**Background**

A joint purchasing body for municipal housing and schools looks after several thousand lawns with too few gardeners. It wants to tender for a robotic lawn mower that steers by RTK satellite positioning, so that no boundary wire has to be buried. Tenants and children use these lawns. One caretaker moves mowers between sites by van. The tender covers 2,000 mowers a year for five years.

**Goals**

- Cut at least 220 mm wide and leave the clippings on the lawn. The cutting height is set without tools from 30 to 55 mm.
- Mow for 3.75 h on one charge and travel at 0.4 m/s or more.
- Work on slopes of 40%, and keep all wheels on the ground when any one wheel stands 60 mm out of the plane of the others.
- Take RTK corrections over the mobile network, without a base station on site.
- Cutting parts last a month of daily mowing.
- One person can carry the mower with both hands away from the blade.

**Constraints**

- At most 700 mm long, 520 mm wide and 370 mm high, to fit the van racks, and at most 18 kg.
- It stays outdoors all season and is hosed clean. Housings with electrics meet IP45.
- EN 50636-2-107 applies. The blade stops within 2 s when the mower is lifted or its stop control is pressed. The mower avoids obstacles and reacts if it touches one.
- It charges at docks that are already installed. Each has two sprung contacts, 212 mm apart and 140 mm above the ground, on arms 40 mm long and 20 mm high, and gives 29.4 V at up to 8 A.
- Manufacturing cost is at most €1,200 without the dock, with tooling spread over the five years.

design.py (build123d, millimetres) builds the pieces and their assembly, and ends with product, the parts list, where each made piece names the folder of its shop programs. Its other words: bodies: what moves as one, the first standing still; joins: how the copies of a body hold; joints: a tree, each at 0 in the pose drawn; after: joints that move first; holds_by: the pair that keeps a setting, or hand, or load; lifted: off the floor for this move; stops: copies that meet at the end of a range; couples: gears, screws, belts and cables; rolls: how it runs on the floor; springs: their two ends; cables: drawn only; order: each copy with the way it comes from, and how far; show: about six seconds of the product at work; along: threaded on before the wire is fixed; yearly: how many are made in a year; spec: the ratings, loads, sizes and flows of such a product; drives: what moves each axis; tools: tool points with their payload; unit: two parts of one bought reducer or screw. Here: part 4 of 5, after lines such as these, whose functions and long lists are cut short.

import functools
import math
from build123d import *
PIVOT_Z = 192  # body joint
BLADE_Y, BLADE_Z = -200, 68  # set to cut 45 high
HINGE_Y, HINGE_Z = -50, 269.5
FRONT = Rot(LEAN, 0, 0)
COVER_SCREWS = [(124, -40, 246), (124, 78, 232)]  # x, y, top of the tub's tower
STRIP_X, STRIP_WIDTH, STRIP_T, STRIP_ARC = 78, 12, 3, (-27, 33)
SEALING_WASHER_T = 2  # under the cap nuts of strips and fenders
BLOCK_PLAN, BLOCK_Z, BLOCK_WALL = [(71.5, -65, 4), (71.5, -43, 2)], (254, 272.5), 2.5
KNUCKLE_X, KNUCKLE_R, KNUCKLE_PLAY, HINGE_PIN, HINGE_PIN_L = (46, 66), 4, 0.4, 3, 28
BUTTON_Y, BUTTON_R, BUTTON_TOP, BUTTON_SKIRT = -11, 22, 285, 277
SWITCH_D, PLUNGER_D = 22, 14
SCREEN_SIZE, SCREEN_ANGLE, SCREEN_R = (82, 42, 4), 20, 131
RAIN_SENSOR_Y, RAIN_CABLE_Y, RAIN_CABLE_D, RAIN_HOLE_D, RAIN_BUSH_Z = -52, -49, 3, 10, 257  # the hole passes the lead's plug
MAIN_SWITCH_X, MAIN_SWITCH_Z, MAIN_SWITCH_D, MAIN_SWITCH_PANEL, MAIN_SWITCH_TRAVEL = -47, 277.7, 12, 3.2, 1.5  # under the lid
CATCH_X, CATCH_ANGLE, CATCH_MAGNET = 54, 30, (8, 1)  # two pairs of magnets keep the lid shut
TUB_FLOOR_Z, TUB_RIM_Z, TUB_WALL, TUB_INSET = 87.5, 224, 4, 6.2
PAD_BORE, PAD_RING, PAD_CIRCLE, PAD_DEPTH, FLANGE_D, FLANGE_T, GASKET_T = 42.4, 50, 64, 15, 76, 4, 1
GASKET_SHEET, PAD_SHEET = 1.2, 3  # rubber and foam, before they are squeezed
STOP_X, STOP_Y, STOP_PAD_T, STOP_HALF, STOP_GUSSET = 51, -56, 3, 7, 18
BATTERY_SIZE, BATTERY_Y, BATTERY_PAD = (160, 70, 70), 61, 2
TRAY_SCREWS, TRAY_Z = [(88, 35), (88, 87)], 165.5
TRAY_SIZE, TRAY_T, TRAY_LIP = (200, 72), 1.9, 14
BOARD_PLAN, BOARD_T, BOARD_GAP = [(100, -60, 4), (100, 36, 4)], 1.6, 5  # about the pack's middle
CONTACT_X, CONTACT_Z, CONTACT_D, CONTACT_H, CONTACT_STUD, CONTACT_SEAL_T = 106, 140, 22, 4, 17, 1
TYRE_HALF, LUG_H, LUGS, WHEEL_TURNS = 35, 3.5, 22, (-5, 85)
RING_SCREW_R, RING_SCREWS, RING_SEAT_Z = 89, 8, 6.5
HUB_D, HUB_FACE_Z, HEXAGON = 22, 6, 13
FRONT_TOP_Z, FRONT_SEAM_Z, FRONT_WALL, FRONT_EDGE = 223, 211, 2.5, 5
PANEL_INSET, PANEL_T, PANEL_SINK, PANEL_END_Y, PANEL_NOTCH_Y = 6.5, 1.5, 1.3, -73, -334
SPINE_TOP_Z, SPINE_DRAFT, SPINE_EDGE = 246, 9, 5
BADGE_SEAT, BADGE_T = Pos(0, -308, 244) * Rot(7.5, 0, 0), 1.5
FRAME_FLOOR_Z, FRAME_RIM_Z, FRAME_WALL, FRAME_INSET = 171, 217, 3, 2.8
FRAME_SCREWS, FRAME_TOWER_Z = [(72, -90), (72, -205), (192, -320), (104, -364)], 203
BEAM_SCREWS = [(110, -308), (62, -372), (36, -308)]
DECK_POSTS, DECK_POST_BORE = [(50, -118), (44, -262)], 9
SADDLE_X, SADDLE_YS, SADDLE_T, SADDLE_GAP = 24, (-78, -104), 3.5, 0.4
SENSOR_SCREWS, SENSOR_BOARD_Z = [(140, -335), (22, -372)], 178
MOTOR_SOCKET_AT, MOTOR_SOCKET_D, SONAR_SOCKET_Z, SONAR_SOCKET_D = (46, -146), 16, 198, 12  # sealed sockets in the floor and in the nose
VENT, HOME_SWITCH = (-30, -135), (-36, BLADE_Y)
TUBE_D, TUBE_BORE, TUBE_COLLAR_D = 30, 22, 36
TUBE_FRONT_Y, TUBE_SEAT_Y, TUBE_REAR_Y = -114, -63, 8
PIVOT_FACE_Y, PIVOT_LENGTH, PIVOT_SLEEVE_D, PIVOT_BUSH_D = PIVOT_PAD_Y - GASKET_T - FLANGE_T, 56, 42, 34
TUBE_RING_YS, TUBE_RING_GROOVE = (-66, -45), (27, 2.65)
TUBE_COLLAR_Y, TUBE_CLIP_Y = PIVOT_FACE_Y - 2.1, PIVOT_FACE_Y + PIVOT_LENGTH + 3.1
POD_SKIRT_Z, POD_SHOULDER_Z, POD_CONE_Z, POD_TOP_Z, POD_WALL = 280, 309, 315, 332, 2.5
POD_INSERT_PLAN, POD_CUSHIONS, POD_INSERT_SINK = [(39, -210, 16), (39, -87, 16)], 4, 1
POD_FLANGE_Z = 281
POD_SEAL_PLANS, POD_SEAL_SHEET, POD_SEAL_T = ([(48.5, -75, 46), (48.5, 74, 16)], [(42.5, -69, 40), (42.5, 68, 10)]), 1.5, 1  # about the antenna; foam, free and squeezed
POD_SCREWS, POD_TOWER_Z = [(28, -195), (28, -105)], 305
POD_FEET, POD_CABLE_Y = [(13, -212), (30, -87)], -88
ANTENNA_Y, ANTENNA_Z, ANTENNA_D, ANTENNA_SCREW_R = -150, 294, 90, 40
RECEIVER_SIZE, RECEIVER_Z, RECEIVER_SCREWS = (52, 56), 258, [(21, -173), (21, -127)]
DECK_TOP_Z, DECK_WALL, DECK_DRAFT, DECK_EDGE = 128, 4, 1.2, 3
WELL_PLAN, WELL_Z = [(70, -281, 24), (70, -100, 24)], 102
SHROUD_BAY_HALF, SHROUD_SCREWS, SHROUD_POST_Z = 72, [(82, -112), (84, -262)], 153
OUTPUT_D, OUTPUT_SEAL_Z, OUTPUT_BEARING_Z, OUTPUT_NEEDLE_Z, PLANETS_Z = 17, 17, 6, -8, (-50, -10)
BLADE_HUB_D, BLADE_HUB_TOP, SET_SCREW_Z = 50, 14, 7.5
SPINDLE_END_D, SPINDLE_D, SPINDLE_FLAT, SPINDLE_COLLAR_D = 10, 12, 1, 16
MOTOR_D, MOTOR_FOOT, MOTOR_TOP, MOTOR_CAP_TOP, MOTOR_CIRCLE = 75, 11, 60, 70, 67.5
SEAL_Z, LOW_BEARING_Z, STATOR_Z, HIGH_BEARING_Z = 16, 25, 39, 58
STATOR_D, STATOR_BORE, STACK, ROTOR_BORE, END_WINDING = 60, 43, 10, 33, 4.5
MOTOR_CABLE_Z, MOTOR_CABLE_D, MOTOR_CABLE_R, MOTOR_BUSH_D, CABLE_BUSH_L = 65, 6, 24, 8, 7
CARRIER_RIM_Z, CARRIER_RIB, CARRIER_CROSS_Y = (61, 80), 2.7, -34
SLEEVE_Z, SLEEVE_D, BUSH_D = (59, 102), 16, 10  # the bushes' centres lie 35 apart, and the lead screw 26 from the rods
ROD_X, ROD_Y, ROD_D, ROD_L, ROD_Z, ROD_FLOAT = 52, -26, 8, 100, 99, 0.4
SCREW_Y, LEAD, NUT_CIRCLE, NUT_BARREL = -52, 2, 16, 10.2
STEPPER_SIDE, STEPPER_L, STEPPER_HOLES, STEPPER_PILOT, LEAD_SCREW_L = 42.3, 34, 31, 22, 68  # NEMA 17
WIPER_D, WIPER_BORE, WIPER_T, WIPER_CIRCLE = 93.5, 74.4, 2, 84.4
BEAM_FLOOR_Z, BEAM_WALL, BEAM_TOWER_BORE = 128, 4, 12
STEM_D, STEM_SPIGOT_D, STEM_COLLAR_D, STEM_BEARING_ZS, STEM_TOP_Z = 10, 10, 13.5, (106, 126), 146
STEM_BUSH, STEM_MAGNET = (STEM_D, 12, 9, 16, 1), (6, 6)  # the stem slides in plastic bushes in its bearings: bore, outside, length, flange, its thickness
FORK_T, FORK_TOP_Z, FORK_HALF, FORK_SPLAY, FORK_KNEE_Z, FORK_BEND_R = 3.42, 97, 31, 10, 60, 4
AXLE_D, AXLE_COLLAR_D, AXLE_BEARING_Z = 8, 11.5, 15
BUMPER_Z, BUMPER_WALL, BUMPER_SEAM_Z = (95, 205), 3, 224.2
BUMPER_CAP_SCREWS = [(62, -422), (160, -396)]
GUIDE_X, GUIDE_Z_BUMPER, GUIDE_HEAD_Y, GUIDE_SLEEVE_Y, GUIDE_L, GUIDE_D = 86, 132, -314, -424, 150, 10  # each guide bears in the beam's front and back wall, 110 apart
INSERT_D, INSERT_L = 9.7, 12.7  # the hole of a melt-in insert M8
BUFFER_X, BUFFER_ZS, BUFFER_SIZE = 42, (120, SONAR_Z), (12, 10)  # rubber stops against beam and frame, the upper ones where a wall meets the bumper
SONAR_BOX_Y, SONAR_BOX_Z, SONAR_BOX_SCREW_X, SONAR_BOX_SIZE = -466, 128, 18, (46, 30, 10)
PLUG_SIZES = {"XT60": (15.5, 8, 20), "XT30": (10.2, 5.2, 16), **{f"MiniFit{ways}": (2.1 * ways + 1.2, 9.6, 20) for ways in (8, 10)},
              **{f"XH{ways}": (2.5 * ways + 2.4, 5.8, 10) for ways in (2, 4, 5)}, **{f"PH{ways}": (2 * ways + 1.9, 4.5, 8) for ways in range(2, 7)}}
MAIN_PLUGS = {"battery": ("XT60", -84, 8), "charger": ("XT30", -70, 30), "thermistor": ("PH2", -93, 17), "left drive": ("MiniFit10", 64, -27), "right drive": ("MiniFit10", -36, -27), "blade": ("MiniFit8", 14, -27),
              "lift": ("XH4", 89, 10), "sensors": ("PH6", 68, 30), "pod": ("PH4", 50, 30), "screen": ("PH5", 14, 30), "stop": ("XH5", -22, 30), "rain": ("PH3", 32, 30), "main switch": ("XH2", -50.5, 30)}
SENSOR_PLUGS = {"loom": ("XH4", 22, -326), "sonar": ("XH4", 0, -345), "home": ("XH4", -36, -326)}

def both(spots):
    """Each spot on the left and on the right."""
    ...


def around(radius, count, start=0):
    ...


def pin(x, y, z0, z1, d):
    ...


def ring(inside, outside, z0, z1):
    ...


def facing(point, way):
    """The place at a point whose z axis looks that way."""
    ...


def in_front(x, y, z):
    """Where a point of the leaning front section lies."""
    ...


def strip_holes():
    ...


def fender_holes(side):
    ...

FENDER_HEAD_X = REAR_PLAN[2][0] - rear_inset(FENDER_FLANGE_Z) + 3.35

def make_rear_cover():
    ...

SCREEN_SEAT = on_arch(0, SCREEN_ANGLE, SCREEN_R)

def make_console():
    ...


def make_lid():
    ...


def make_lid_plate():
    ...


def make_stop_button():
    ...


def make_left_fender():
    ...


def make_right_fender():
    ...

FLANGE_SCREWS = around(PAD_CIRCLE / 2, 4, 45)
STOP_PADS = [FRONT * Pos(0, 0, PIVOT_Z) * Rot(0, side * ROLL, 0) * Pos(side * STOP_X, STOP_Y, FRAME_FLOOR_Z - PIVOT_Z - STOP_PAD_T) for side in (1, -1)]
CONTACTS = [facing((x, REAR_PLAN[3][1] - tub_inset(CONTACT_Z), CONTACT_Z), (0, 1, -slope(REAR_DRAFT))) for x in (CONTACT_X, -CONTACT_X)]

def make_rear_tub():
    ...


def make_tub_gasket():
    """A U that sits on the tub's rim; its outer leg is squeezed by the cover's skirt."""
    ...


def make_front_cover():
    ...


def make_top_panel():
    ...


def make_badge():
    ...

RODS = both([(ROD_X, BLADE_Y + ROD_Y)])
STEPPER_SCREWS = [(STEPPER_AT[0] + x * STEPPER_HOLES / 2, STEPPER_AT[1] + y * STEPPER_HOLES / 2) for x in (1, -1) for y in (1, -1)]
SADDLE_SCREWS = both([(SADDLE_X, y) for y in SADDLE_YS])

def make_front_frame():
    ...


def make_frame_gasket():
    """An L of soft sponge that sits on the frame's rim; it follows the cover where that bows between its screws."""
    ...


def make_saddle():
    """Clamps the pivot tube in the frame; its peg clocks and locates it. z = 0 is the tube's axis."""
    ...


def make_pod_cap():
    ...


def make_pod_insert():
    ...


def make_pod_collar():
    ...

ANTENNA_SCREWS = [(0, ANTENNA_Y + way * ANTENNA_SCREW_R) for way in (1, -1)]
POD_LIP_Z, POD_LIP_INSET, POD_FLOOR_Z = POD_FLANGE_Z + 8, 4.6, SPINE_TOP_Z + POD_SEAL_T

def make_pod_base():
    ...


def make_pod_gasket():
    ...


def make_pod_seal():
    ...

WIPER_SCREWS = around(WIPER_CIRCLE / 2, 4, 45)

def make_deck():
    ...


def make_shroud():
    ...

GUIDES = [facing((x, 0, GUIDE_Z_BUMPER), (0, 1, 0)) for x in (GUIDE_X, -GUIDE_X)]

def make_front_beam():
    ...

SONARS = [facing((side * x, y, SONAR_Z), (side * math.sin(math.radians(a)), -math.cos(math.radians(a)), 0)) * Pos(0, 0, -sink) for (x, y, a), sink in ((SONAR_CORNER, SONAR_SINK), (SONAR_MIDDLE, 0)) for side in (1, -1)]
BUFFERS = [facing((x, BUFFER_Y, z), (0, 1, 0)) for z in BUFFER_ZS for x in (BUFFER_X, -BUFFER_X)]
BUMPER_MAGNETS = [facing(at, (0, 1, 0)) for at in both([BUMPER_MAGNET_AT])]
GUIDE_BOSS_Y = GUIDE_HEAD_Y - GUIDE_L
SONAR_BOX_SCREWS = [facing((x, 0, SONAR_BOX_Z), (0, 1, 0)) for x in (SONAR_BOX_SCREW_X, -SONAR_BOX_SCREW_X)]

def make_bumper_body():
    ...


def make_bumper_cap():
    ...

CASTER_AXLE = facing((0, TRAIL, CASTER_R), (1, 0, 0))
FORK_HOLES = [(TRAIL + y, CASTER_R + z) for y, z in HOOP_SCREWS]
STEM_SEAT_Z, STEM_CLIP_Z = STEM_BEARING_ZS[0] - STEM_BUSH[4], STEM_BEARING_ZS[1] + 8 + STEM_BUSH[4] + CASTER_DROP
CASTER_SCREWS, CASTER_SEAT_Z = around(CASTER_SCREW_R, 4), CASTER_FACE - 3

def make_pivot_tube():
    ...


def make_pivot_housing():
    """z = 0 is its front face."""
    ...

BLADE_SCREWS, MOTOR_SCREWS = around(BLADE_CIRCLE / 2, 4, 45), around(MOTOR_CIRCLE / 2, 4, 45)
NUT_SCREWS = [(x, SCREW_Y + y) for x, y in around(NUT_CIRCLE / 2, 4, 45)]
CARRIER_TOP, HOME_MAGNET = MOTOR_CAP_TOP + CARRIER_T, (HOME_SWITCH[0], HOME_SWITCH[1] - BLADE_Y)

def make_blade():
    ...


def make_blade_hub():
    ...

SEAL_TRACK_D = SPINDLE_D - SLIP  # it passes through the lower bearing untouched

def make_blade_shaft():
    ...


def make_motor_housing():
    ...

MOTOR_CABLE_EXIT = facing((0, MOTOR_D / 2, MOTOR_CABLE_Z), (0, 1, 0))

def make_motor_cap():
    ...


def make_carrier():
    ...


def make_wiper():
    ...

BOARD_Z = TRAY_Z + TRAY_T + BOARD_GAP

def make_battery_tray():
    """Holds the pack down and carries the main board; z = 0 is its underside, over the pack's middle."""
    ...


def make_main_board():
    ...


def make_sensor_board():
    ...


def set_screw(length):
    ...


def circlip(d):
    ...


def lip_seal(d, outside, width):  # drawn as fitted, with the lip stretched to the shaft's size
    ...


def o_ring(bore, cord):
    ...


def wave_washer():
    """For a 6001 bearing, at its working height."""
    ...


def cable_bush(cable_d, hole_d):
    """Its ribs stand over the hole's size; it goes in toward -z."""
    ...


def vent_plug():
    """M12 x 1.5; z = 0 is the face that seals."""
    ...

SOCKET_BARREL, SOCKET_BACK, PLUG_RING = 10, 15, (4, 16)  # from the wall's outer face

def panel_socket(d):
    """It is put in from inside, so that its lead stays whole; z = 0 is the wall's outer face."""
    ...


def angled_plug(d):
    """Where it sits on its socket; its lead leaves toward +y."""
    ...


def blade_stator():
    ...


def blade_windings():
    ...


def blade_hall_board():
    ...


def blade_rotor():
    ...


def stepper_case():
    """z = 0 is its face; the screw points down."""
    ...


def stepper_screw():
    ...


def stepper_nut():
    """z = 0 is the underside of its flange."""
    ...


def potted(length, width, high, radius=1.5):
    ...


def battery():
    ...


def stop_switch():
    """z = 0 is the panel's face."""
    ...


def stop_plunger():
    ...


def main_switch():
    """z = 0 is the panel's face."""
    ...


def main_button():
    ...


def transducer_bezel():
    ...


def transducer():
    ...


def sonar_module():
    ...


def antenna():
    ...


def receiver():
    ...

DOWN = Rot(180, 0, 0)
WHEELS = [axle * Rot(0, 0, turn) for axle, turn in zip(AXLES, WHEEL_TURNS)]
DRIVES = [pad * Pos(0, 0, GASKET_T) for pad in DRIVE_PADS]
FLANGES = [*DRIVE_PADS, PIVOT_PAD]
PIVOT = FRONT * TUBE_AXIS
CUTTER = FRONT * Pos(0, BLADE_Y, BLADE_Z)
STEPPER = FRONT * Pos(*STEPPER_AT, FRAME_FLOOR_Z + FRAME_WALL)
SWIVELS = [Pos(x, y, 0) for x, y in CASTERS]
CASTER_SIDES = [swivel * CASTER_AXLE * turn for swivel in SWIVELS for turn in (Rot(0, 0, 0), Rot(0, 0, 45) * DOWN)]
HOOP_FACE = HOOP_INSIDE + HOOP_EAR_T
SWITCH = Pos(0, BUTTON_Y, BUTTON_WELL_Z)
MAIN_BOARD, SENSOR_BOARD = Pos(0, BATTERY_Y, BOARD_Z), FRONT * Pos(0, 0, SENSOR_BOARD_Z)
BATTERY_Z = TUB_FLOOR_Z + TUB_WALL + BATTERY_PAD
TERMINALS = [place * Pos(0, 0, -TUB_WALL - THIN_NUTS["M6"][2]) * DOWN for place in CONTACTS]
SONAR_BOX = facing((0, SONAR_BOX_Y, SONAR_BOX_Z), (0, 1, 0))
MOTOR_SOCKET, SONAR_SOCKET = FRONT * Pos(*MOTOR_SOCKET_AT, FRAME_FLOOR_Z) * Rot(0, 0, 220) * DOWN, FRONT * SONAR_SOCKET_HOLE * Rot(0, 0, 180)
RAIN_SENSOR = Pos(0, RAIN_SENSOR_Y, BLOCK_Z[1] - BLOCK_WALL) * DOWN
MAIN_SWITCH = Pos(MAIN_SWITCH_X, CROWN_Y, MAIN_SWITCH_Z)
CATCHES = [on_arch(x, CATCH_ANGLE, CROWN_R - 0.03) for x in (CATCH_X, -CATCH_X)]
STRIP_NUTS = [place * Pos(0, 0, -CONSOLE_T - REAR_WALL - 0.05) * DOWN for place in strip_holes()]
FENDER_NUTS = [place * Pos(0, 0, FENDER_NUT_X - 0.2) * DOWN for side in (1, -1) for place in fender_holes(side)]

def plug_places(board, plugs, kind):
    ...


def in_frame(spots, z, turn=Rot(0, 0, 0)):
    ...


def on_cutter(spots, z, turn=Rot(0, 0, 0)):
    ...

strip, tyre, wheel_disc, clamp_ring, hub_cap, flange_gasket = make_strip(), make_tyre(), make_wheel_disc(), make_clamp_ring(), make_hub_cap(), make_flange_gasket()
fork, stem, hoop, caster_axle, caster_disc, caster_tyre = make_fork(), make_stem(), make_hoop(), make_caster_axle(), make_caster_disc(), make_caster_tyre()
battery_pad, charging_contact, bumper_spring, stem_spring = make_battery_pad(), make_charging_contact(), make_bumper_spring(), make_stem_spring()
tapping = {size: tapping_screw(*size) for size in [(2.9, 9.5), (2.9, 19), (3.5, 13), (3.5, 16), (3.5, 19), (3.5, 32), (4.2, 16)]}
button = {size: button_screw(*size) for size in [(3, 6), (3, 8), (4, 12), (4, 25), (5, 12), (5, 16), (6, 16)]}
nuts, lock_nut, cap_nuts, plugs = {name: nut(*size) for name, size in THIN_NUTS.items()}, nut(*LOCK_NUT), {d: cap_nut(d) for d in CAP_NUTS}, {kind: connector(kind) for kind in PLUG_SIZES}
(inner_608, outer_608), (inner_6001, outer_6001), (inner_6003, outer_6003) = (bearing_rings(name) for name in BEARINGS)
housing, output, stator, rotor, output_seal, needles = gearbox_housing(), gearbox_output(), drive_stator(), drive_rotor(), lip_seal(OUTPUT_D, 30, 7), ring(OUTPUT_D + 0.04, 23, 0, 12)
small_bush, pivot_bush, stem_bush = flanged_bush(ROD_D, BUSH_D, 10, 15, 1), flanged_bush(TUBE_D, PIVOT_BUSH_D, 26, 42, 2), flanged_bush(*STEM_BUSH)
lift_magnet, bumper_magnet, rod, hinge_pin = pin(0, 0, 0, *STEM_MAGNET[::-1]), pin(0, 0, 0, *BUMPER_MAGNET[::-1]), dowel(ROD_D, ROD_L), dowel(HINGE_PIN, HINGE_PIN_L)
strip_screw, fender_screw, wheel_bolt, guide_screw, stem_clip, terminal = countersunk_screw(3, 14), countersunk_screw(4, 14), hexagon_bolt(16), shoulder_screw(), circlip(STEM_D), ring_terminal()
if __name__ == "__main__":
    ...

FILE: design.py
    wheel_washer, axle_washer, spacer, insert, tube_ring = ring(6.4, 18, 0, 1.6), ring(5.3, 10, 0, 1), ring(4.3, 8, 0, BOARD_GAP), ring(8, INSERT_D, -INSERT_L, 0), o_ring(TUBE_RING_GROOVE[0], 2)
    strip_washer, fender_washer, bonded_seal, catch_magnet = ring(3, 8, 0, SEALING_WASHER_T), ring(4, 9, 0, SEALING_WASHER_T), ring(6.7, 11, 0, CONTACT_SEAL_T), pin(0, 0, 0, CATCH_MAGNET[1], CATCH_MAGNET[0])
    buffer, hub_set_screw = Solid.make_cone(BUFFER_SIZE[0] / 2, 0.42 * BUFFER_SIZE[0], BUFFER_SIZE[1], Plane.XY.rotated((180, 0, 0))), set_screw(20)
    roll_pad, bezel, capsule, stem_spacer = Solid.make_cone(4.2, 5, STOP_PAD_T, Plane.XY.offset(-STOP_PAD_T)), transducer_bezel(), transducer(), ring(STEM_D + 0.5, 16, 8, STEM_BEARING_ZS[1] - STEM_BEARING_ZS[0])

    assembly = Compound(children=[
        Pos(0, 0, 0) * make_rear_tub(),  # Rear tub-1
        Pos(0, 0, 0) * make_tub_gasket(),  # Tub gasket-1
        Pos(0, 0, 0) * make_rear_cover(),  # Rear cover-1
        *[Pos(x, y, z - TUB_WALL) * DOWN * tapping[4.2, 16] for x, y, z in both(COVER_SCREWS)],  # Cover screw
        Pos(0, 0, 0) * make_console(),  # Console-1
        *[Pos(side * STRIP_X, 0, 0) * strip for side in (1, -1)],  # Strip
        *[place * Pos(0, 0, STRIP_T - 0.1) * strip_screw for place in strip_holes()],  # Strip screw
        *[place * strip_washer for place in STRIP_NUTS],  # Strip washer
        *[place * Pos(0, 0, SEALING_WASHER_T) * cap_nuts[3] for place in STRIP_NUTS],  # Strip nut
        Pos(0, 0, 0) * make_lid(),  # Lid-1
        Pos(0, 0, 0) * make_lid_plate(),  # Lid plate-1
        *[facing((side * (KNUCKLE_X[0] - 3), HINGE_Y, HINGE_Z), (side, 0, 0)) * hinge_pin for side in (1, -1)],  # Hinge pin
        *[place * catch_magnet for place in CATCHES],  # Catch magnet
        *[place * Pos(0, 0, CATCH_MAGNET[1]) * catch_magnet for place in CATCHES],  # Lid magnet
        SCREEN_SEAT * potted(*SCREEN_SIZE, 2),  # Touchscreen-1
        RAIN_SENSOR * potted(40, 10, 2.5),  # Rain sensor-1
        Pos(0, RAIN_CABLE_Y, RAIN_BUSH_Z + CABLE_BUSH_L) * DOWN * cable_bush(RAIN_CABLE_D, RAIN_HOLE_D),  # Rain cable bush-1
        MAIN_SWITCH * main_switch(),  # Main switch-1
        MAIN_SWITCH * main_button(),  # Main button-1
        MAIN_SWITCH * Pos(0, 0, -MAIN_SWITCH_PANEL) * DOWN * nuts["main switch"],  # Main switch nut-1
        SWITCH * stop_switch(),  # Stop switch-1
        SWITCH * stop_plunger(),  # Stop plunger-1
        SWITCH * Pos(0, 0, -BLOCK_WALL) * DOWN * nuts["stop switch"],  # Switch nut-1
        Pos(0, BUTTON_Y, BUTTON_SKIRT) * make_stop_button(),  # Stop button-1
        Pos(0, 0, 0) * make_left_fender(),  # Left fender-1
        Pos(0, 0, 0) * make_right_fender(),  # Right fender-1
        *[place * Pos(0, 0, FENDER_HEAD_X - 0.12) * fender_screw for side in (1, -1) for place in fender_holes(side)],  # Fender screw
        *[place * fender_washer for place in FENDER_NUTS],  # Fender washer
        *[place * Pos(0, 0, SEALING_WASHER_T) * cap_nuts[4] for place in FENDER_NUTS],  # Fender nut
        *[Pos(0, BATTERY_Y, z) * battery_pad for z in (TUB_FLOOR_Z + TUB_WALL, TRAY_Z - PAD_SHEET)],  # Battery pad
        Pos(0, BATTERY_Y, BATTERY_Z) * battery(),  # Battery-1
        Pos(0, BATTERY_Y, TRAY_Z) * make_battery_tray(),  # Battery tray-1
        *[Pos(x, y, TRAY_Z + TRAY_T) * spacer for x, y in both(TRAY_SCREWS)],  # Board spacer
        MAIN_BOARD * make_main_board(),  # Main board-1
        *[Pos(x, y, BOARD_Z + BOARD_T) * tapping[3.5, 19] for x, y in both(TRAY_SCREWS)],  # Board screw
        *[place * plugs["XT60"] for place in plug_places(MAIN_BOARD, MAIN_PLUGS, "XT60")],  # XT60 plug
        *[place * plugs["XT30"] for place in plug_places(MAIN_BOARD, MAIN_PLUGS, "XT30")],  # XT30 plug
        *[place * plugs["MiniFit8"] for place in plug_places(MAIN_BOARD, MAIN_PLUGS, "MiniFit8")],  # MiniFit8 plug
        *[place * plugs["MiniFit10"] for place in plug_places(MAIN_BOARD, MAIN_PLUGS, "MiniFit10")],  # MiniFit10 plug
        *[place * plugs["XH2"] for place in plug_places(MAIN_BOARD, MAIN_PLUGS, "XH2")],  # XH2 plug
        *[place * plugs["XH4"] for place in plug_places(MAIN_BOARD, MAIN_PLUGS, "XH4")],  # XH4 plug
        *[place * plugs["XH5"] for place in plug_places(MAIN_BOARD, MAIN_PLUGS, "XH5")],  # XH5 plug
        *[place * plugs["PH2"] for place in plug_places(MAIN_BOARD, MAIN_PLUGS, "PH2")],  # PH2 plug
        *[place * plugs["PH3"] for place in plug_places(MAIN_BOARD, MAIN_PLUGS, "PH3")],  # PH3 plug
        *[place * plugs["PH4"] for place in plug_places(MAIN_BOARD, MAIN_PLUGS, "PH4")],  # PH4 plug
        *[place * plugs["PH5"] for place in plug_places(MAIN_BOARD, MAIN_PLUGS, "PH5")],  # PH5 plug
        *[place * plugs["PH6"] for place in plug_places(MAIN_BOARD, MAIN_PLUGS, "PH6")],  # PH6 plug
        *[place * bonded_seal for place in CONTACTS],  # Contact seal
        *[place * Pos(0, 0, CONTACT_SEAL_T) * charging_contact for place in CONTACTS],  # Charging contact
        *[place * Pos(0, 0, -TUB_WALL) * DOWN * nuts["M6"] for place in CONTACTS],  # Contact nut
        *[place * terminal for place in TERMINALS],  # Ring terminal
        *[place * Pos(0, 0, 0.8) * lock_nut for place in TERMINALS],  # Terminal nut
        *[place * flange_gasket for place in FLANGES],  # Flange gasket
        *[place * Pos(x, y, GASKET_T + FLANGE_T) * tapping[4.2, 16] for place in FLANGES for x, y in FLANGE_SCREWS],  # Flange screw
        *[place * housing for place in DRIVES],  # Gearbox housing
        *[place * Rot(0, 0, turn) * output for place, turn in zip(DRIVES, WHEEL_TURNS)],  # Gearbox output
        *[place * Pos(0, 0, OUTPUT_BEARING_Z) * outer_6003 for place in DRIVES],  # Output outer ring
        *[place * Pos(0, 0, OUTPUT_BEARING_Z) * inner_6003 for place in DRIVES],  # Output inner ring
        *[place * Pos(0, 0, OUTPUT_NEEDLE_Z) * needles for place in DRIVES],  # Output needle bearing
        *[place * Pos(0, 0, OUTPUT_SEAL_Z + 7) * DOWN * output_seal for place in DRIVES],  # Output seal
        *[place * stator for place in DRIVES],  # Drive stator
        *[place * rotor for place in DRIVES],  # Drive rotor
        *[place * wheel_disc for place in WHEELS],  # Wheel disc
        *[place * tyre for place in WHEELS],  # Tyre
        *[place * clamp_ring for place in WHEELS],  # Clamp ring
        *[place * Pos(x, y, RING_SEAT_Z) * tapping[3.5, 16] for place in WHEELS for x, y in around(RING_SCREW_R, RING_SCREWS)],  # Ring screw
        *[place * Pos(0, 0, HUB_FACE_Z) * wheel_washer for place in WHEELS],  # Wheel washer
        *[place * Pos(0, 0, HUB_FACE_Z + 1.6) * wheel_bolt for place in WHEELS],  # Wheel bolt
        *[place * hub_cap for place in WHEELS],  # Hub cap
        PIVOT * Pos(0, 0, PIVOT_FACE_Y) * make_pivot_housing(),  # Pivot housing-1
        *[PIVOT * place * pivot_bush for place in (Pos(0, 0, PIVOT_FACE_Y) * DOWN, Pos(0, 0, PIVOT_FACE_Y + PIVOT_LENGTH))],  # Pivot bush
        *[place * DOWN * roll_pad for place in STOP_PADS],  # Roll pad
        PIVOT * make_pivot_tube(),  # Pivot tube-1
        *[PIVOT * Pos(0, 0, y) * tube_ring for y in TUBE_RING_YS],  # Pivot O-ring
        PIVOT * Pos(0, 0, TUBE_CLIP_Y - 1) * ring(TUBE_D, 42, 0, 1),  # Thrust washer-1
        PIVOT * Pos(0, 0, TUBE_CLIP_Y) * circlip(TUBE_D),  # Pivot circlip-1
        FRONT * make_front_frame(),  # Front frame-1
        FRONT * Pos(0, 0, PIVOT_Z) * make_saddle(),  # Saddle-1
        *[place * tapping[4.2, 16] for place in in_frame(SADDLE_SCREWS, PIVOT_Z + SADDLE_T)],  # Saddle screw
        MOTOR_SOCKET * panel_socket(MOTOR_SOCKET_D),  # M16 socket-1
        MOTOR_SOCKET * nuts["motor socket"],  # M16 socket nut-1
        MOTOR_SOCKET * angled_plug(MOTOR_SOCKET_D),  # M16 plug-1
        SONAR_SOCKET * panel_socket(SONAR_SOCKET_D),  # M12 socket-1
        SONAR_SOCKET * nuts["sonar socket"],  # M12 socket nut-1
        SONAR_SOCKET * angled_plug(SONAR_SOCKET_D),  # M12 plug-1
        FRONT * Pos(*VENT, FRAME_FLOOR_Z) * DOWN * vent_plug(),  # Vent-1
        FRONT * Pos(*VENT, FRAME_FLOOR_Z + FRAME_WALL) * nuts["gland"],  # Gland nut-1
        SENSOR_BOARD * make_sensor_board(),  # Sensor board-1
        *[place * plugs["XH4"] for place in plug_places(SENSOR_BOARD, SENSOR_PLUGS, "XH4")],  # Sensor plug
        *[place * tapping[2.9, 9.5] for place in in_frame(both(SENSOR_SCREWS), SENSOR_BOARD_Z + BOARD_T)],  # Sensor screw
        FRONT * Pos(*HOME_SWITCH, FRAME_FLOOR_Z + FRAME_WALL) * potted(10, 16, 6),  # Home switch-1
        STEPPER * Pos(0, 0, -0.6) * o_ring(STEPPER_PILOT, 1.5),  # Lift motor O-ring-1
        STEPPER * stepper_case(),  # Lift motor-1
        STEPPER * stepper_screw(),  # Lead screw-1
        *[place * button[3, 6] for place in in_frame(STEPPER_SCREWS, FRAME_FLOOR_Z, DOWN)],  # Lift motor screw
        FRONT * make_frame_gasket(),  # Frame gasket-1
        FRONT * make_front_cover(),  # Front cover-1
        *[place * tapping[4.2, 16] for place in in_frame(both(FRAME_SCREWS), FRAME_TOWER_Z - FRAME_WALL, DOWN)],  # Frame screw
        FRONT * Pos(0, 0, FRONT_TOP_Z - PANEL_SINK) * make_top_panel(),  # Top panel-1
        FRONT * BADGE_SEAT * make_badge(),  # Badge-1
        FRONT * Pos(0, ANTENNA_Y, POD_FLOOR_Z - POD_SEAL_SHEET) * make_pod_seal(),  # Pod seal-1
        FRONT * make_pod_base(),  # Pod base-1
        FRONT * make_pod_collar(),  # Pod collar-1
        FRONT * Pos(0, 0, POD_FLANGE_Z + POD_WALL) * make_pod_gasket(),  # Pod gasket-1
        FRONT * make_pod_cap(),  # Pod cap-1
        FRONT * Pos(0, 0, POD_TOP_Z - POD_INSERT_SINK) * make_pod_insert(),  # Pod insert-1
        *[place * tapping[3.5, 16] for place in in_frame(both(POD_SCREWS), POD_TOWER_Z - POD_WALL, DOWN)],  # Pod cap screw
        *[place * tapping[3.5, 13] for place in in_frame(both(POD_FEET), SPINE_TOP_Z - FRONT_WALL, DOWN)],  # Pod foot screw
        FRONT * Pos(0, ANTENNA_Y, ANTENNA_Z) * antenna(),  # Antenna-1
        *[place * tapping[3.5, 13] for place in in_frame(ANTENNA_SCREWS, ANTENNA_Z + 2)],  # Antenna screw
        FRONT * Pos(0, ANTENNA_Y, RECEIVER_Z) * receiver(),  # Receiver-1
        *[place * tapping[2.9, 9.5] for place in in_frame(both(RECEIVER_SCREWS), RECEIVER_Z + BOARD_T)],  # Receiver screw
        FRONT * make_deck(),  # Deck-1
        FRONT * make_shroud(),  # Shroud-1
        *[place * tapping[4.2, 16] for place in in_frame(both(DECK_POSTS), FRAME_FLOOR_Z - DECK_WALL, DOWN)],  # Deck screw
        *[place * tapping[3.5, 16] for place in in_frame(both(SHROUD_SCREWS), SHROUD_POST_Z - DECK_WALL, DOWN)],  # Shroud screw
        FRONT * Pos(0, BLADE_Y, WELL_Z) * make_wiper(),  # Wiper-1
        *[FRONT * Pos(x, BLADE_Y + y, WELL_Z + WIPER_T) * tapping[2.9, 9.5] for x, y in WIPER_SCREWS],  # Wiper screw
        *[place * rod for place in in_frame(RODS, ROD_Z)],  # Guide rod
        CUTTER * make_carrier(),  # Carrier-1
        *[place * small_bush for z, turn in zip(SLEEVE_Z, (DOWN, Rot(0, 0, 0))) for place in on_cutter(both([(ROD_X, ROD_Y)]), z, turn)],  # Guide bush
        CUTTER * Pos(*HOME_MAGNET, CARRIER_RIM_Z[1] - 2) * pin(0, 0, 0, 3, 6),  # Home magnet-1
        CUTTER * Pos(0, SCREW_Y, CARRIER_TOP) * stepper_nut(),  # Lead nut-1
        *[place * button[3, 8] for place in on_cutter(NUT_SCREWS, MOTOR_CAP_TOP, DOWN)],  # Lead nut screw
        CUTTER * make_motor_housing(),  # Motor housing-1
        CUTTER * make_motor_cap(),  # Motor cap-1
        CUTTER * Pos(0, 0, MOTOR_TOP - 0.4) * o_ring(STATOR_D, 1),  # Motor O-ring-1
        CUTTER * MOTOR_CABLE_EXIT * Pos(0, 0, 1 - CABLE_BUSH_L) * cable_bush(MOTOR_CABLE_D, MOTOR_BUSH_D),  # Motor cable bush-1
        CUTTER * Pos(0, 0, HIGH_BEARING_Z + 8) * wave_washer(),  # Wave washer-1
        *[place * button[4, 25] for place in on_cutter(MOTOR_SCREWS, CARRIER_TOP)],  # Motor screw
        CUTTER * Pos(0, 0, SEAL_Z) * lip_seal(SEAL_TRACK_D, 22, 7),  # Spindle seal-1
        *[CUTTER * Pos(0, 0, z) * outer_6001 for z in (LOW_BEARING_Z, HIGH_BEARING_Z)],  # Spindle outer ring
        *[CUTTER * Pos(0, 0, z) * inner_6001 for z in (LOW_BEARING_Z, HIGH_BEARING_Z)],  # Spindle inner ring
        CUTTER * Pos(0, 0, STATOR_Z) * blade_stator(),  # Blade stator-1
        CUTTER * Pos(0, 0, STATOR_Z) * blade_windings(),  # Blade windings-1
        CUTTER * Pos(0, 0, STATOR_Z) * blade_hall_board(),  # Blade Hall board-1
        CUTTER * Pos(0, 0, STATOR_Z) * blade_rotor(),  # Blade rotor-1
        CUTTER * make_blade_shaft(),  # Blade shaft-1
        CUTTER * make_blade_hub(),  # Blade hub-1
        *[CUTTER * facing((side * (SPINDLE_END_D / 2 - SPINDLE_FLAT + 20), 0, SET_SCREW_Z), (side, 0, 0)) * hub_set_screw for side in (1, -1)],  # Set screw
        CUTTER * ring(4.3, 12, -1, 0),  # Hub washer-1
        CUTTER * Pos(0, 0, -1) * DOWN * button[4, 12],  # Hub screw-1
        CUTTER * make_blade(),  # Blade-1
        *[place * button[5, 12] for place in on_cutter(BLADE_SCREWS, 0, DOWN)],  # Blade screw
        Pos(0, 0, 0) * make_front_beam(),  # Front beam-1
        *[place * tapping[4.2, 16] for place in in_frame(both(BEAM_SCREWS), FRAME_FLOOR_Z - BEAM_WALL, DOWN)],  # Beam screw
        *[place * Pos(0, 0, z) * outer_6001 for place in SWIVELS for z in STEM_BEARING_ZS],  # Stem outer ring
        *[place * Pos(0, 0, z) * inner_6001 for place in SWIVELS for z in STEM_BEARING_ZS],  # Stem inner ring
        *[place * Pos(0, 0, STEM_BEARING_ZS[0]) * stem_spacer for place in SWIVELS],  # Stem spacer

        *[place * end * stem_bush for place in SWIVELS for end in (Pos(0, 0, STEM_BEARING_ZS[0]) * DOWN, Pos(0, 0, STEM_BEARING_ZS[1] + 8))],  # Stem bush
        *[place * stem for place in SWIVELS],  # Stem
        *[place * Pos(0, 0, FORK_TOP_Z) * stem_spring for place in SWIVELS],  # Stem spring
        *[place * Pos(0, 0, STEM_CLIP_Z) * stem_clip for place in SWIVELS],  # Stem circlip
        *[place * Pos(0, 0, STEM_TOP_Z - STEM_MAGNET[1]) * lift_magnet for place in SWIVELS],  # Lift magnet
        *[place * fork for place in SWIVELS],  # Fork
        *[place * Pos(0, 0, FORK_TOP_Z - FORK_T) * DOWN * wheel_washer for place in SWIVELS],  # Fork washer
        *[place * Pos(0, 0, FORK_TOP_Z - FORK_T - 1.6) * DOWN * button[6, 16] for place in SWIVELS],  # Fork screw
        *[place * hoop for place in SWIVELS],  # Hoop
        *[place * CASTER_AXLE * caster_axle for place in SWIVELS],  # Caster axle
        *[place * Pos(0, 0, HOOP_FACE) * axle_washer for place in CASTER_SIDES],  # Axle washer
        *[place * Pos(0, 0, HOOP_FACE + 1) * button[5, 16] for place in CASTER_SIDES],  # Axle screw
        *[place * facing((side * HOOP_FACE, y, z), (side, 0, 0)) * button[3, 8] for place in SWIVELS for side in (1, -1) for y, z in FORK_HOLES],  # Hoop screw
        *[place * Pos(0, 0, AXLE_BEARING_Z) * inner_608 for place in CASTER_SIDES],  # Axle inner ring
        *[place * Pos(0, 0, AXLE_BEARING_Z) * outer_608 for place in CASTER_SIDES],  # Axle outer ring
        *[place * caster_disc for place in CASTER_SIDES],  # Caster disc
        *[place * CASTER_AXLE * caster_tyre for place in SWIVELS],  # Caster tyre
        *[place * Pos(x, y, CASTER_SEAT_Z) * tapping[3.5, 32] for place in CASTER_SIDES for x, y in CASTER_SCREWS],  # Caster screw
        *[place * Pos(0, 0, GUIDE_HEAD_Y) * guide_screw for place in GUIDES],  # Guide screw
        *[place * Pos(0, 0, GUIDE_BOSS_Y) * bumper_spring for place in GUIDES],  # Bumper spring
        *[place * Pos(0, 0, GUIDE_BOSS_Y) * insert for place in GUIDES],  # Bumper insert
        Pos(0, 0, 0) * make_bumper_body(),  # Bumper body-1
        FRONT * make_bumper_cap(),  # Bumper cap-1
        *[place * tapping[3.5, 13] for place in in_frame(both(BUMPER_CAP_SCREWS), BUMPER_SEAM_Z - BUMPER_WALL, DOWN)],  # Bumper cap screw
        *[place * DOWN * bumper_magnet for place in BUMPER_MAGNETS],  # Bumper magnet
        *[place * DOWN * buffer for place in BUFFERS],  # Buffer
        *[place * bezel for place in SONARS],  # Transducer bezel
        *[place * capsule for place in SONARS],  # Transducer
        SONAR_BOX * sonar_module(),  # Sonar module-1
        *[place * Pos(0, 0, SONAR_BOX_Y + SONAR_BOX_SIZE[2]) * tapping[2.9, 19] for place in SONAR_BOX_SCREWS],  # Sonar screw
    ])


# ================================================================ Product

GREY, BROWN, BLACK, SLATE, DARK = "#d2d3d4 plastic", "#73523a plastic", "#1d1d1e plastic", "#45474a plastic", "#363738 plastic"
BRIGHT = "stainless steel"
GEARMOTOR = "brushless planetary gearbox motor 42 mm, 24 V 50 W, 150:1, 15 N m, Hall sensors, flange mount"
BLADE_MOTOR = "frameless brushless motor 60 x 10, bore 33, 24 V 130 W, 0.5 N m, Hall sensors"
LIFT_MOTOR = "lead screw stepper motor NEMA 17 x 34, Tr8 x 2, 100 long, cut to 68, 1.3 A"
STOP_SWITCH = "sealed push switch 22 mm, two break contacts, 30 V 3 A"
MAIN_BUTTON = "panel push button 12 mm, latching, flush, 2 A"
SEALING_SCREW = "thread-forming sealing screw 4.2 x 16, cross recess, nitrile O-ring under its pan head"
TRANSDUCER = "sealed ultrasonic transducer 40 kHz in a rubber bezel, 22 mm seat"
UP, BELOW, AHEAD, BEHIND, SIDES = [0, 0, 1], [0, 0, -1], [0, -1, 0], [0, 1, 0], ([1, 0, 0], [-1, 0, 0])
FRONT_UP, FRONT_BELOW, FRONT_AHEAD, FRONT_BEHIND = (list(in_front(*way)) for way in (UP, BELOW, AHEAD, BEHIND))
HANDS = ("left", "right")
BOARD_PLUGS = {f"{kind} plug": sum(each == kind for each, _, _ in MAIN_PLUGS.values()) for kind in PLUG_SIZES}


def made(name, material, finish, **more):
    return {name: {"folder": name.lower().replace(" ", "_"), "material": material, "finish": finish, **more}}


def standard(size, *names, **more):
    return {name: {"bought": size, **more} for name in names}


def unit(name, bought, material, finish, grams, **more):
    return {name: {"bought": bought, "material": material, "finish": finish, "grams": grams, **more}}


def bearing(name, size, *grams):
    return {f"{name} {part} ring": {"bought": f"BEARING {size}-2RS", "material": "bearing steel", "finish": "steel", "grams": mass} for part, mass in zip(("inner", "outer"), grams)}


def thread(d, pitch, start, end, male=False):
    return {"male": male, "d": d, "pitch": pitch, "from": list(start), "to": list(end)}


def sealed_connector(d, contacts, grams):
    turns = lambda start, end, male=False: [thread(d, 1, (0, 0, start), (0, 0, end), male)]
    return {**unit(f"M{d} socket", f"keyed panel socket M{d} x 1 with its lead, IP67, {contacts}", "nylon, brass", "black plastic", grams, threads=turns(-FRAME_WALL, SOCKET_BARREL, True)),
            **unit(f"M{d} socket nut", f"panel nut M{d} x 1", "brass", "nickel", round(grams / 4, 1), threads=turns(0, 3)),
            **unit(f"M{d} plug", f"keyed angled plug M{d} x 1 with a screw ring, IP67, {contacts}", "nylon, brass", "black plastic", grams + 3, threads=turns(PLUG_RING[0], SOCKET_BARREL))}


def board_plug(kind, bought, finish, grams):
    return unit(f"{kind} plug", f"{bought} board socket with its plug", "nylon, brass", finish, grams)


def copies(name, count=1, group=0):
    """So many copies of a piece: the first such group, or a later one."""
    return [f"{name}-{group * count + k + 1}" for k in range(count)]


def each(counts, group=0):
    return [copy for name, count in counts.items() for copy in copies(name, count, group)]


def joined(ones, others, how):
    return [[one, others[k * len(others) // len(ones)], how] for k, one in enumerate(ones)]


def put(names, way=None, travel=30):
    return {"put": [names] if isinstance(names, str) else names, **({"from": list(way), "travel": travel} if way else {})}


def group(name, *steps):
    return {"group": name, "steps": list(steps)}


def outward(place):
    return list(Plane(place).z_dir)


def cable(d, finish, *stops):
    """Each stop is a body, a point and, at a plug or a hole, the way that the cable runs there."""
    points = [Vector(*stop[1]) for stop in stops]
    ways = [Vector(*stop[2]) if len(stop) > 2 else (points[k + 1] - points[k]).normalized() + (points[k] - points[k - 1]).normalized() for k, stop in enumerate(stops)]
    return {"d": d, "finish": finish, "through": [[stop[0], list(point), list(way.normalized())] for stop, point, way in zip(stops, points, ways)]}


def rear(*point, way=None):
    return ("rear", point, *([way] if way else []))


def leaning(*point, way=None, body="front"):
    return (body, tuple(in_front(*point)), *([tuple(in_front(*way))] if way else []))


def main_plug(name, way=UP):
    kind, x, y = MAIN_PLUGS[name]
    return rear(x, BATTERY_Y + y, BOARD_Z + BOARD_T + PLUG_SIZES[kind][2], way=way)


def sensor_plug(name, way=UP):
    kind, x, y = SENSOR_PLUGS[name]
    return leaning(x, y, SENSOR_BOARD_Z + BOARD_T + PLUG_SIZES[kind][2], way=way)


def at_plug(socket, d, body="front"):
    """Where the lead leaves an angled plug."""
    return (body, tuple((socket * Pos(0, 1.5 * d, PLUG_RING[1] + d / 2)).position), tuple(Plane(socket).y_dir))


def behind_socket(socket):
    return ("front", tuple((socket * Pos(0, 0, -SOCKET_BACK)).position), outward(socket))


def through_pivot(x, z):
    return [leaning(x, TUBE_REAR_Y + 2, PIVOT_Z + z, way=AHEAD, body="rear"), leaning(x, TUBE_FRONT_Y - 2, PIVOT_Z + z, way=AHEAD)]


def wheel_steps(k):
    return group(f"{HANDS[k]} wheel", put(copies("Wheel disc", 1, k)), put(copies("Tyre", 1, k), SIDES[k], 60), put(copies("Clamp ring", 1, k), SIDES[k], 50), put(copies("Ring screw", RING_SCREWS, k), SIDES[k]))


def caster_steps(k):
    """The bearings are pressed on the axle by their inner rings; the discs' plastic seats then go on with a light push. The fork is swivelled to bring each side's screws to the driver."""
    rings = lambda n: [f"Axle outer ring-{n}", f"Axle inner ring-{n}"]
    near, far = 2 * k + 1, 2 * k + 2
    wheel = group(f"{HANDS[k]} caster wheel", put(copies("Caster axle", 1, k)), put(rings(near), SIDES[0]), put(rings(far), SIDES[1]), put(f"Caster disc-{near}", SIDES[0], 40), put(copies("Caster tyre", 1, k), SIDES[1], 60),
                  put(f"Caster disc-{far}", SIDES[1], 40), put(copies("Caster screw", 4, near - 1), SIDES[0], 40), put(copies("Caster screw", 4, far - 1), SIDES[1], 40))
    sides = [put(names, SIDES[side], 22) for side in (0, 1) for names in (copies("Axle washer", 1, 2 * k + side), copies("Axle screw", 1, 2 * k + side), copies("Hoop screw", 2, 2 * k + side))]
    return [*(put(copies(name, 1, k), BELOW) for name in ("Stem spring", "Fork", "Fork washer", "Fork screw")), wheel, put(f"@{HANDS[k]} caster wheel", BELOW, 70), put(copies("Hoop", 1, k), AHEAD, 130), *sides]


def stem_bearings(level):
    return [f"Stem {part} ring-{2 * k + level + 1}" for k in (0, 1) for part in ("outer", "inner")]


GEARMOTOR_PARTS = dict.fromkeys(["Gearbox housing", "Gearbox output", "Output outer ring", "Output inner ring", "Output needle bearing", "Output seal", "Drive stator", "Drive rotor"], 1)

POD_STEPS = group("pod", put("Pod base-1"), put("Receiver-1", FRONT_UP, 60), put(copies("Receiver screw", 4), FRONT_UP), put("Antenna-1", FRONT_UP), put(copies("Antenna screw", 2), FRONT_UP), put("Pod gasket-1", FRONT_UP),
                  put("Pod cap-1", FRONT_UP, 50), put(copies("Pod cap screw", 4), FRONT_BELOW, 80), put("Pod insert-1", FRONT_UP), put("Pod collar-1", FRONT_BELOW, 40))
COVER_STEPS = group("front cover", put("Front cover-1"), put("Top panel-1", FRONT_UP), put("Badge-1", FRONT_UP), put("Pod seal-1", FRONT_UP), POD_STEPS, put("@pod", FRONT_UP), put(copies("Pod foot screw", 4), FRONT_BELOW))
BUMPER_STEPS = group("bumper", put("Bumper body-1"), put(copies("Bumper insert", 2), BEHIND), put(copies("Bumper magnet", 2), BEHIND), put(copies("Buffer", 4), BEHIND), put("Sonar module-1", BEHIND, 60), put(copies("Sonar screw", 2), BEHIND),
                     *(put([f"Transducer bezel-{k + 1}", f"Transducer-{k + 1}"], outward(place), 20) for k, place in enumerate(SONARS)), put("Bumper cap-1", FRONT_UP), put(copies("Bumper cap screw", 4), FRONT_BELOW),
                     put(copies("Bumper spring", 2), BEHIND, 20))
BEAM_STEPS = group("beam", put("Front beam-1"), put(stem_bearings(0), BELOW), put(copies("Stem spacer", 2), UP, 45), put(stem_bearings(1), UP), put(["Stem bush-1", "Stem bush-3"], BELOW), put(["Stem bush-2", "Stem bush-4"], UP),
                   put(copies("Stem", 2), BELOW, 50), put(copies("Stem circlip", 2), UP), put(copies("Lift magnet", 2), UP))
# While the spindle is pressed in, a sleeve backs the lower inner ring through the seat of the seal, which goes in afterwards.
CUTTER_STEPS = group("cutter", put("Motor housing-1"), put(["Spindle outer ring-1", "Spindle inner ring-1"], FRONT_UP, 45), put(["Blade stator-1", "Blade windings-1", "Blade Hall board-1"], FRONT_UP),
                     group("spindle", put("Blade shaft-1"), put("Blade rotor-1", FRONT_UP, 35), put(["Spindle outer ring-2", "Spindle inner ring-2"], FRONT_UP)), put("@spindle", FRONT_UP, 70), put("Spindle seal-1", FRONT_BELOW),
                     put("Wave washer-1", FRONT_UP), put("Motor O-ring-1", FRONT_UP), put("Motor cap-1", FRONT_UP), put("Motor cable bush-1", FRONT_BEHIND, 12),
                     group("carrier", put("Carrier-1"), put(copies("Guide bush", 2), FRONT_BELOW), put(copies("Guide bush", 2, 1), FRONT_UP), put("Home magnet-1", FRONT_UP)), put("@carrier", FRONT_UP), put(copies("Motor screw", 4), FRONT_UP),
                     put("Blade hub-1", FRONT_BELOW), put("Set screw-1", SIDES[0]), put("Set screw-2", SIDES[1]), put("Hub washer-1", FRONT_BELOW), put("Hub screw-1", FRONT_BELOW))
DECK_STEPS = group("deck", put("Deck-1"), put("Wiper-1", FRONT_UP, 80), put(copies("Wiper screw", 4), FRONT_UP), put("Shroud-1", FRONT_UP, 50), put(copies("Shroud screw", 4), FRONT_BELOW, 50))
# The frame is wired up to its two sockets before it is closed; bumper and cutter are plugged in from outside.
FRONT_STEPS = group("front", put("Front frame-1"), put("Vent-1", FRONT_BELOW), put("Gland nut-1", FRONT_UP), put("M16 socket-1", FRONT_UP, 60), put("M16 socket nut-1", FRONT_BELOW),
                    group("tube", put("Pivot tube-1"), put("Pivot O-ring-1", FRONT_AHEAD, 55), put("Pivot O-ring-2", FRONT_BEHIND, 60)), put("@tube", FRONT_BEHIND, 60), put("Saddle-1", FRONT_UP), put(copies("Saddle screw", 4), FRONT_UP),
                    put("Lift motor O-ring-1", FRONT_UP, 50), put(["Lift motor-1", "Lead screw-1", "Lead nut-1"], FRONT_UP, 120), put(copies("Lift motor screw", 4), FRONT_BELOW), put("Home switch-1", FRONT_UP, 50),
                    group("sensor board", put("Sensor board-1"), put(copies("Sensor plug", 3), FRONT_UP)), put("@sensor board", FRONT_UP, 50), put(copies("Sensor screw", 4), FRONT_UP),
                    put("M12 socket-1", outward(SONAR_SOCKET * DOWN), 20), put("M12 socket nut-1", outward(SONAR_SOCKET)),
                    put("Frame gasket-1", FRONT_UP), COVER_STEPS, put("@front cover", FRONT_UP), put(copies("Frame screw", 8), FRONT_BELOW, 50),
                    BEAM_STEPS, put("@beam", FRONT_BELOW), put(copies("Beam screw", 6), FRONT_BELOW, 70), put("M12 plug-1", outward(SONAR_SOCKET)), BUMPER_STEPS, put("@bumper", AHEAD, 60), put(copies("Guide screw", 2), BEHIND, 170),
                    CUTTER_STEPS, put("@cutter", FRONT_BELOW, 60), put(copies("Lead nut screw", 4), FRONT_BELOW), put(copies("Guide rod", 2), FRONT_BELOW, 110), put("M16 plug-1", FRONT_BELOW),
                    DECK_STEPS, put("@deck", FRONT_BELOW, 140), put(copies("Deck screw", 4), FRONT_BELOW, 90), *caster_steps(0), *caster_steps(1), put("Blade-1", FRONT_BELOW, 50), put(copies("Blade screw", 4), FRONT_BELOW))
CONSOLE_STEPS = group("console", put("Console-1"), put("Touchscreen-1", UP), put("Rain sensor-1", BELOW), put(["Stop switch-1", "Stop plunger-1"], UP, 40), put("Switch nut-1", BELOW, 40), put("Stop button-1", UP),
                      put(["Main switch-1", "Main button-1"], UP), put("Main switch nut-1", BELOW), put(copies("Catch magnet", 2), outward(CATCHES[0])),
                      group("lid", put("Lid-1"), put("Lid plate-1", UP), put(copies("Lid magnet", 2), outward(CATCHES[0] * DOWN))), put("@lid", UP), put("Hinge pin-1", SIDES[0], 35), put("Hinge pin-2", SIDES[1], 35))
HOOD_STEPS = group("hood", put("Rear cover-1"), CONSOLE_STEPS, put("@console", UP, 50), put("Rain cable bush-1", BELOW), put(copies("Strip", 2), UP),
                   *(put(f"Strip screw-{k + 1}", outward(place), 20) for k, place in enumerate(strip_holes())), *(put(f"{name}-{k + 1}", outward(place), 10) for k, place in enumerate(STRIP_NUTS) for name in ("Strip washer", "Strip nut")),
                   *(step for k, name in enumerate(("Left fender-1", "Right fender-1")) for step in (put(name, SIDES[k]), put(copies("Fender screw", 2, k), SIDES[k]), put(copies("Fender washer", 2, k), SIDES[1 - k], 12), put(copies("Fender nut", 2, k), SIDES[1 - k], 12))))

product = {
    "name": "Articulated robotic lawn mower with RTK pod",
    "yearly": 2000,
    "pieces": {
        **made("Rear tub", "PC-ABS", BLACK), **made("Tub gasket", "silicone", "black rubber"), **made("Rear cover", "ASA", GREY), **made("Console", "ASA", DARK), **made("Strip", "ASA", "#9a9c9e plastic"),
        **made("Lid", "ASA", BROWN), **made("Lid plate", "ABS", "chrome"), **made("Stop button", "PC", "#e0403a plastic"), **made("Left fender", "PP-GF30", SLATE), **made("Right fender", "PP-GF30", SLATE),
        **made("Battery pad", "foam", "dark grey foam"), **made("Battery tray", "galvanised steel DX51D", "zinc steel"), **made("Main board", "FR4", "green"), **made("Sensor board", "FR4", "green"),
        **made("Charging contact", "brass C360", "nickel"), **made("Flange gasket", "rubber EPDM", "black rubber"),
        **made("Wheel disc", "PA6-GF30", BLACK), **made("Tyre", "rubber NR", "black rubber"), **made("Clamp ring", "PA6-GF30", BLACK), **made("Hub cap", "TPU", BLACK),
        **made("Pivot housing", "aluminium 6061-T6", "aluminium"), **made("Pivot tube", "stainless steel 303", "stainless steel"), **made("Saddle", "PA6-GF30", BLACK),
        # The frame gasket's foam is closed-cell EPDM sponge, ASTM D1056 grade 2A1
        **made("Front frame", "ASA", GREY), **made("Frame gasket", "foam", "black rubber"), **made("Front cover", "ASA", GREY), **made("Top panel", "acrylic", "#fbfbfb plastic"), **made("Badge", "ABS", "chrome"),
        **made("Pod seal", "foam", "dark grey foam"), **made("Pod base", "ASA", GREY), **made("Pod collar", "rubber EPDM", "black rubber"), **made("Pod gasket", "silicone", "black rubber"), **made("Pod cap", "ASA", GREY), **made("Pod insert", "ASA", BROWN),
        **made("Deck", "PP-GF30", DARK), **made("Shroud", "PP-GF30", DARK), **made("Wiper", "rubber NBR", "black rubber"), **made("Carrier", "PA6-GF30", BLACK),
        **made("Motor housing", "aluminium 6061-T6", "aluminium"), **made("Motor cap", "aluminium 6061-T6", "aluminium"), **made("Blade shaft", "stainless steel 303", "stainless steel"),
        **made("Blade hub", "aluminium 6061-T6", "aluminium"), **made("Blade", "stainless spring steel 301", "stainless steel"),
        **made("Front beam", "PA6-GF30", BLACK), **made("Stem", "stainless steel 303", "stainless steel"), **made("Fork", "stainless steel 304", "stainless steel"), **made("Hoop", "PA6-GF30", BLACK),
        **made("Caster axle", "stainless steel 303", "stainless steel"), **made("Caster disc", "PA6-GF30", BLACK), **made("Caster tyre", "rubber NR", "black rubber"),
        **made("Bumper body", "ASA", "#28292a plastic"), **made("Bumper cap", "ASA", SLATE), **made("Bumper spring", "stainless steel 304", "stainless steel"), **made("Stem spring", "stainless steel 304", "stainless steel"),
        **standard("TAPPING 4.2x16", "Flange screw", "Saddle screw", "Deck screw", "Beam screw", finish=BRIGHT),
        # Sealing screws, sockets, vent and switches come with a rubber ring under the head, which isn't drawn
        **standard(SEALING_SCREW, "Cover screw", "Frame screw", material="stainless steel", finish=BRIGHT, grams=2.2, threads=[thread(4.2, -1.4, (0, 0, 0), (0, 0, -16), True)]),
        **unit("Lift motor screw", "sealing screw M3 x 6, button head with a 2 mm socket, nitrile O-ring under it", "stainless steel", BRIGHT, 0.5, threads=[thread(3, 0.5, (0, 0, 0), (0, 0, -6), True)]),
        **standard("TAPPING 3.5x13", "Pod foot screw", "Antenna screw", "Bumper cap screw", finish=BRIGHT), **standard("TAPPING 3.5x16", "Pod cap screw", "Shroud screw", finish=BRIGHT), **standard("TAPPING 3.5x16", "Ring screw", finish="blackened steel"),
        **standard("TAPPING 3.5x19", "Board screw"), **standard("TAPPING 3.5x32", "Caster screw", finish=BRIGHT),
        **standard("TAPPING 2.9x9.5", "Wiper screw", "Sensor screw", "Receiver screw", finish=BRIGHT), **standard("TAPPING 2.9x19", "Sonar screw", finish=BRIGHT),
        **standard("ISO7380 M3x8", "Lead nut screw", "Hoop screw", finish=BRIGHT), **standard("ISO7380 M4x12", "Hub screw", finish=BRIGHT), **standard("ISO7380 M4x25", "Motor screw", finish=BRIGHT),
        **standard("ISO7380 M5x12", "Blade screw", finish=BRIGHT), **standard("ISO7380 M5x16", "Axle screw", finish=BRIGHT), **standard("ISO7380 M6x16", "Fork screw", finish=BRIGHT),
        **standard("ISO4017 M6x16", "Wheel bolt", finish=BRIGHT), **standard("ISO4026 M5x20", "Set screw", finish=BRIGHT),
        **standard("ISO10642 M3x14", "Strip screw", finish=BRIGHT), **standard("ISO10642 M4x14", "Fender screw", finish=BRIGHT),
        # A cap nut on a sealing washer shuts each of their holes from inside.
        **standard("DIN1587 M3", "Strip nut", finish=BRIGHT), **unit("Strip washer", "sealing washer M3, 3 x 8 x 2, EPDM bonded to stainless steel", "stainless steel", BRIGHT, 0.4),
        **standard("DIN1587 M4", "Fender nut", finish=BRIGHT), **unit("Fender washer", "sealing washer M4, 4 x 9 x 2, EPDM bonded to stainless steel", "stainless steel", BRIGHT, 0.5),
        **standard("ISO4035 M6", "Contact nut"), **standard("ISO7040 M6", "Terminal nut"), **unit("Contact seal", "bonded seal M6, 6.7 x 11 x 1, nitrile, 400 bar", "stainless steel", BRIGHT, 0.35),
        **standard("ISO7089 M5", "Axle washer", finish=BRIGHT), **unit("Bumper insert", "knurled heat-set insert M8 x 12.7, for a 9.7 hole", "brass", "brass", 3.3, threads=[thread(8, 1.25, (0, 0, 0), (0, 0, -INSERT_L))]),
        **unit("Hinge pin", "grooved pin 3 x 28, ISO 8740", "stainless steel", BRIGHT, 1.5), **standard("ISO2338 8x100", "Guide rod", finish=BRIGHT), **standard("FOOT 10x3", "Roll pad"), **standard("FOOT 12x10", "Buffer"),
        **standard("ORING 27x2", "Pivot O-ring"), **standard("ORING 60x1", "Motor O-ring"), **standard("ORING 22x1.5", "Lift motor O-ring"),
        **unit("Motor cable bush", "ribbed cable bush for an 8 mm bore, cable 6", "rubber", "black rubber", 0.2), **unit("Rain cable bush", "slit, ribbed cable bush for a 10 mm bore, cable 3", "rubber", "black rubber", 0.6),
        **unit("Vent", "screw-in membrane vent M12 x 1.5, with its O-ring", "nylon", "black plastic", 2, threads=[thread(12, 1.5, (0, 0, 0), (0, 0, -10), True)]),
        **standard("wave spring washer for bearing 6001, 27.6 x 23 x 0.3, 40 N", "Wave washer", material="spring steel", finish="steel", grams=0.43, flexible=True),
        **standard("MAGNET 6x3", "Home magnet"), **standard("MAGNET 6x6", "Lift magnet"), **standard("MAGNET 12x6", "Bumper magnet"), **standard("MAGNET 8x1", "Catch magnet", "Lid magnet"),
        **bearing("Axle", "608", 4, 8), **bearing("Stem", "6001", 7, 15), **bearing("Spindle", "6001", 7, 15),
        **unit("Wheel washer", "large washer ISO 7093 M6", "stainless steel", "stainless steel", 2.8), **unit("Fork washer", "large washer ISO 7093 M6", "stainless steel", "stainless steel", 2.8),
        **unit("Hub washer", "large washer ISO 7093 M4", "stainless steel", "stainless steel", 0.8),
        **unit("Thrust washer", "shim ring DIN 988 30 x 42 x 1", "steel", "steel", 5.3), **unit("Stem spacer", "bearing spacer 10.5 x 16 x 12", "aluminium", "aluminium", 3.7),
        **unit("Pivot circlip", "shaft circlip DIN 471 30 x 1.5, groove 28.6 x 1.6", "spring steel", "blackened steel", 3.3), **unit("Stem circlip", "shaft circlip DIN 471 10 x 1, groove 9.6 x 1.1", "stainless spring steel", BRIGHT, 0.35),
        **unit("Pivot bush", "flanged plain bush 30 x 34 x 26, flange 42, plastic", "filled pa6 with solid lubricant", "dark grey plastic", 9),
        **unit("Guide bush", "flanged plain bush 8 x 10 x 10, flange 15, plastic", "filled pa6 with solid lubricant", "dark grey plastic", 0.55),
        **unit("Stem bush", "flanged plain bush 10 x 12 x 9, flange 16, plastic", "filled pa6 with solid lubricant", "dark grey plastic", 0.6),
        **unit("Guide screw", "shoulder screw 10 x 150, M8, ISO 7379", "stainless steel", "stainless steel", 107, threads=[thread(8, 1.25, (0, 0, -GUIDE_L), (0, 0, -GUIDE_L - 13), True)]),
        **unit("Spindle seal", "rotary shaft seal 12 x 22 x 7, type AS, nbr", "rubber", "black rubber", 4.1),
        **sealed_connector(MOTOR_SOCKET_D, "3 power contacts of 10 A and 5 signal contacts", 12), **sealed_connector(SONAR_SOCKET_D, "4 contacts of 4 A", 7),
        **unit("Gland nut", "lock nut M12 x 1.5 for a cable gland", "nylon", "black plastic", 1, threads=[thread(12, 1.5, (0, 0, 0), (0, 0, 4.5))]),
        **unit("Board spacer", "round spacer M4 x 5, bore 4.3, outside 8, nylon", "nylon", "white plastic", 0.2), **unit("Ring terminal", "bare cable lug M6 for 2.5 mm2", "tinned copper", "tin", 1.3),
        **board_plug("XT60", "XT60 30 A", "yellow plastic", 7), **board_plug("XT30", "XT30 15 A", "yellow plastic", 2.5),
        **board_plug("MiniFit8", "Mini-Fit Jr. 2 x 4, 9 A", "white plastic", 5), **board_plug("MiniFit10", "Mini-Fit Jr. 2 x 5, 9 A", "white plastic", 6),
        **{name: piece for kind in PLUG_SIZES if kind[1] == "H" for name, piece in board_plug(kind, f"JST {kind[:2]} {kind[2]}-way, {3 if kind[0] == 'X' else 2} A", "white plastic", 0.8).items()},
        **unit("Sensor plug", "JST XH 4-way board socket with its plug, 3 A", "nylon, brass", "white plastic", 0.8),
        **unit("Battery", "lithium-ion battery pack 25.9 V 13.8 Ah, 7S4P, nested cells, 160 x 70 x 70, with protection board and thermistor", "18650 cells in a sleeve", "blue plastic", 1650),
        **unit("Touchscreen", "sealed touchscreen module 3.2 inch, 5 V 1 W, serial", "glass, plastic", "black glass", 35), **unit("Rain sensor", "capacitive rain sensor 5 V, 0 to 3 V out, potted", "epoxy", "black plastic", 2),
        **unit("Stop switch", STOP_SWITCH, "nylon", "black plastic", 16, threads=[thread(SWITCH_D, 1, (0, 0, 0), (0, 0, -14), True)]), **unit("Stop plunger", STOP_SWITCH, "nylon", "black plastic", 3),
        **unit("Switch nut", "panel nut M22 x 1", "brass", "nickel", 4, threads=[thread(SWITCH_D, 1, (0, 0, 0), (0, 0, 3))]), **unit("Home switch", "Hall switch 5 V, potted", "epoxy", "black plastic", 2),
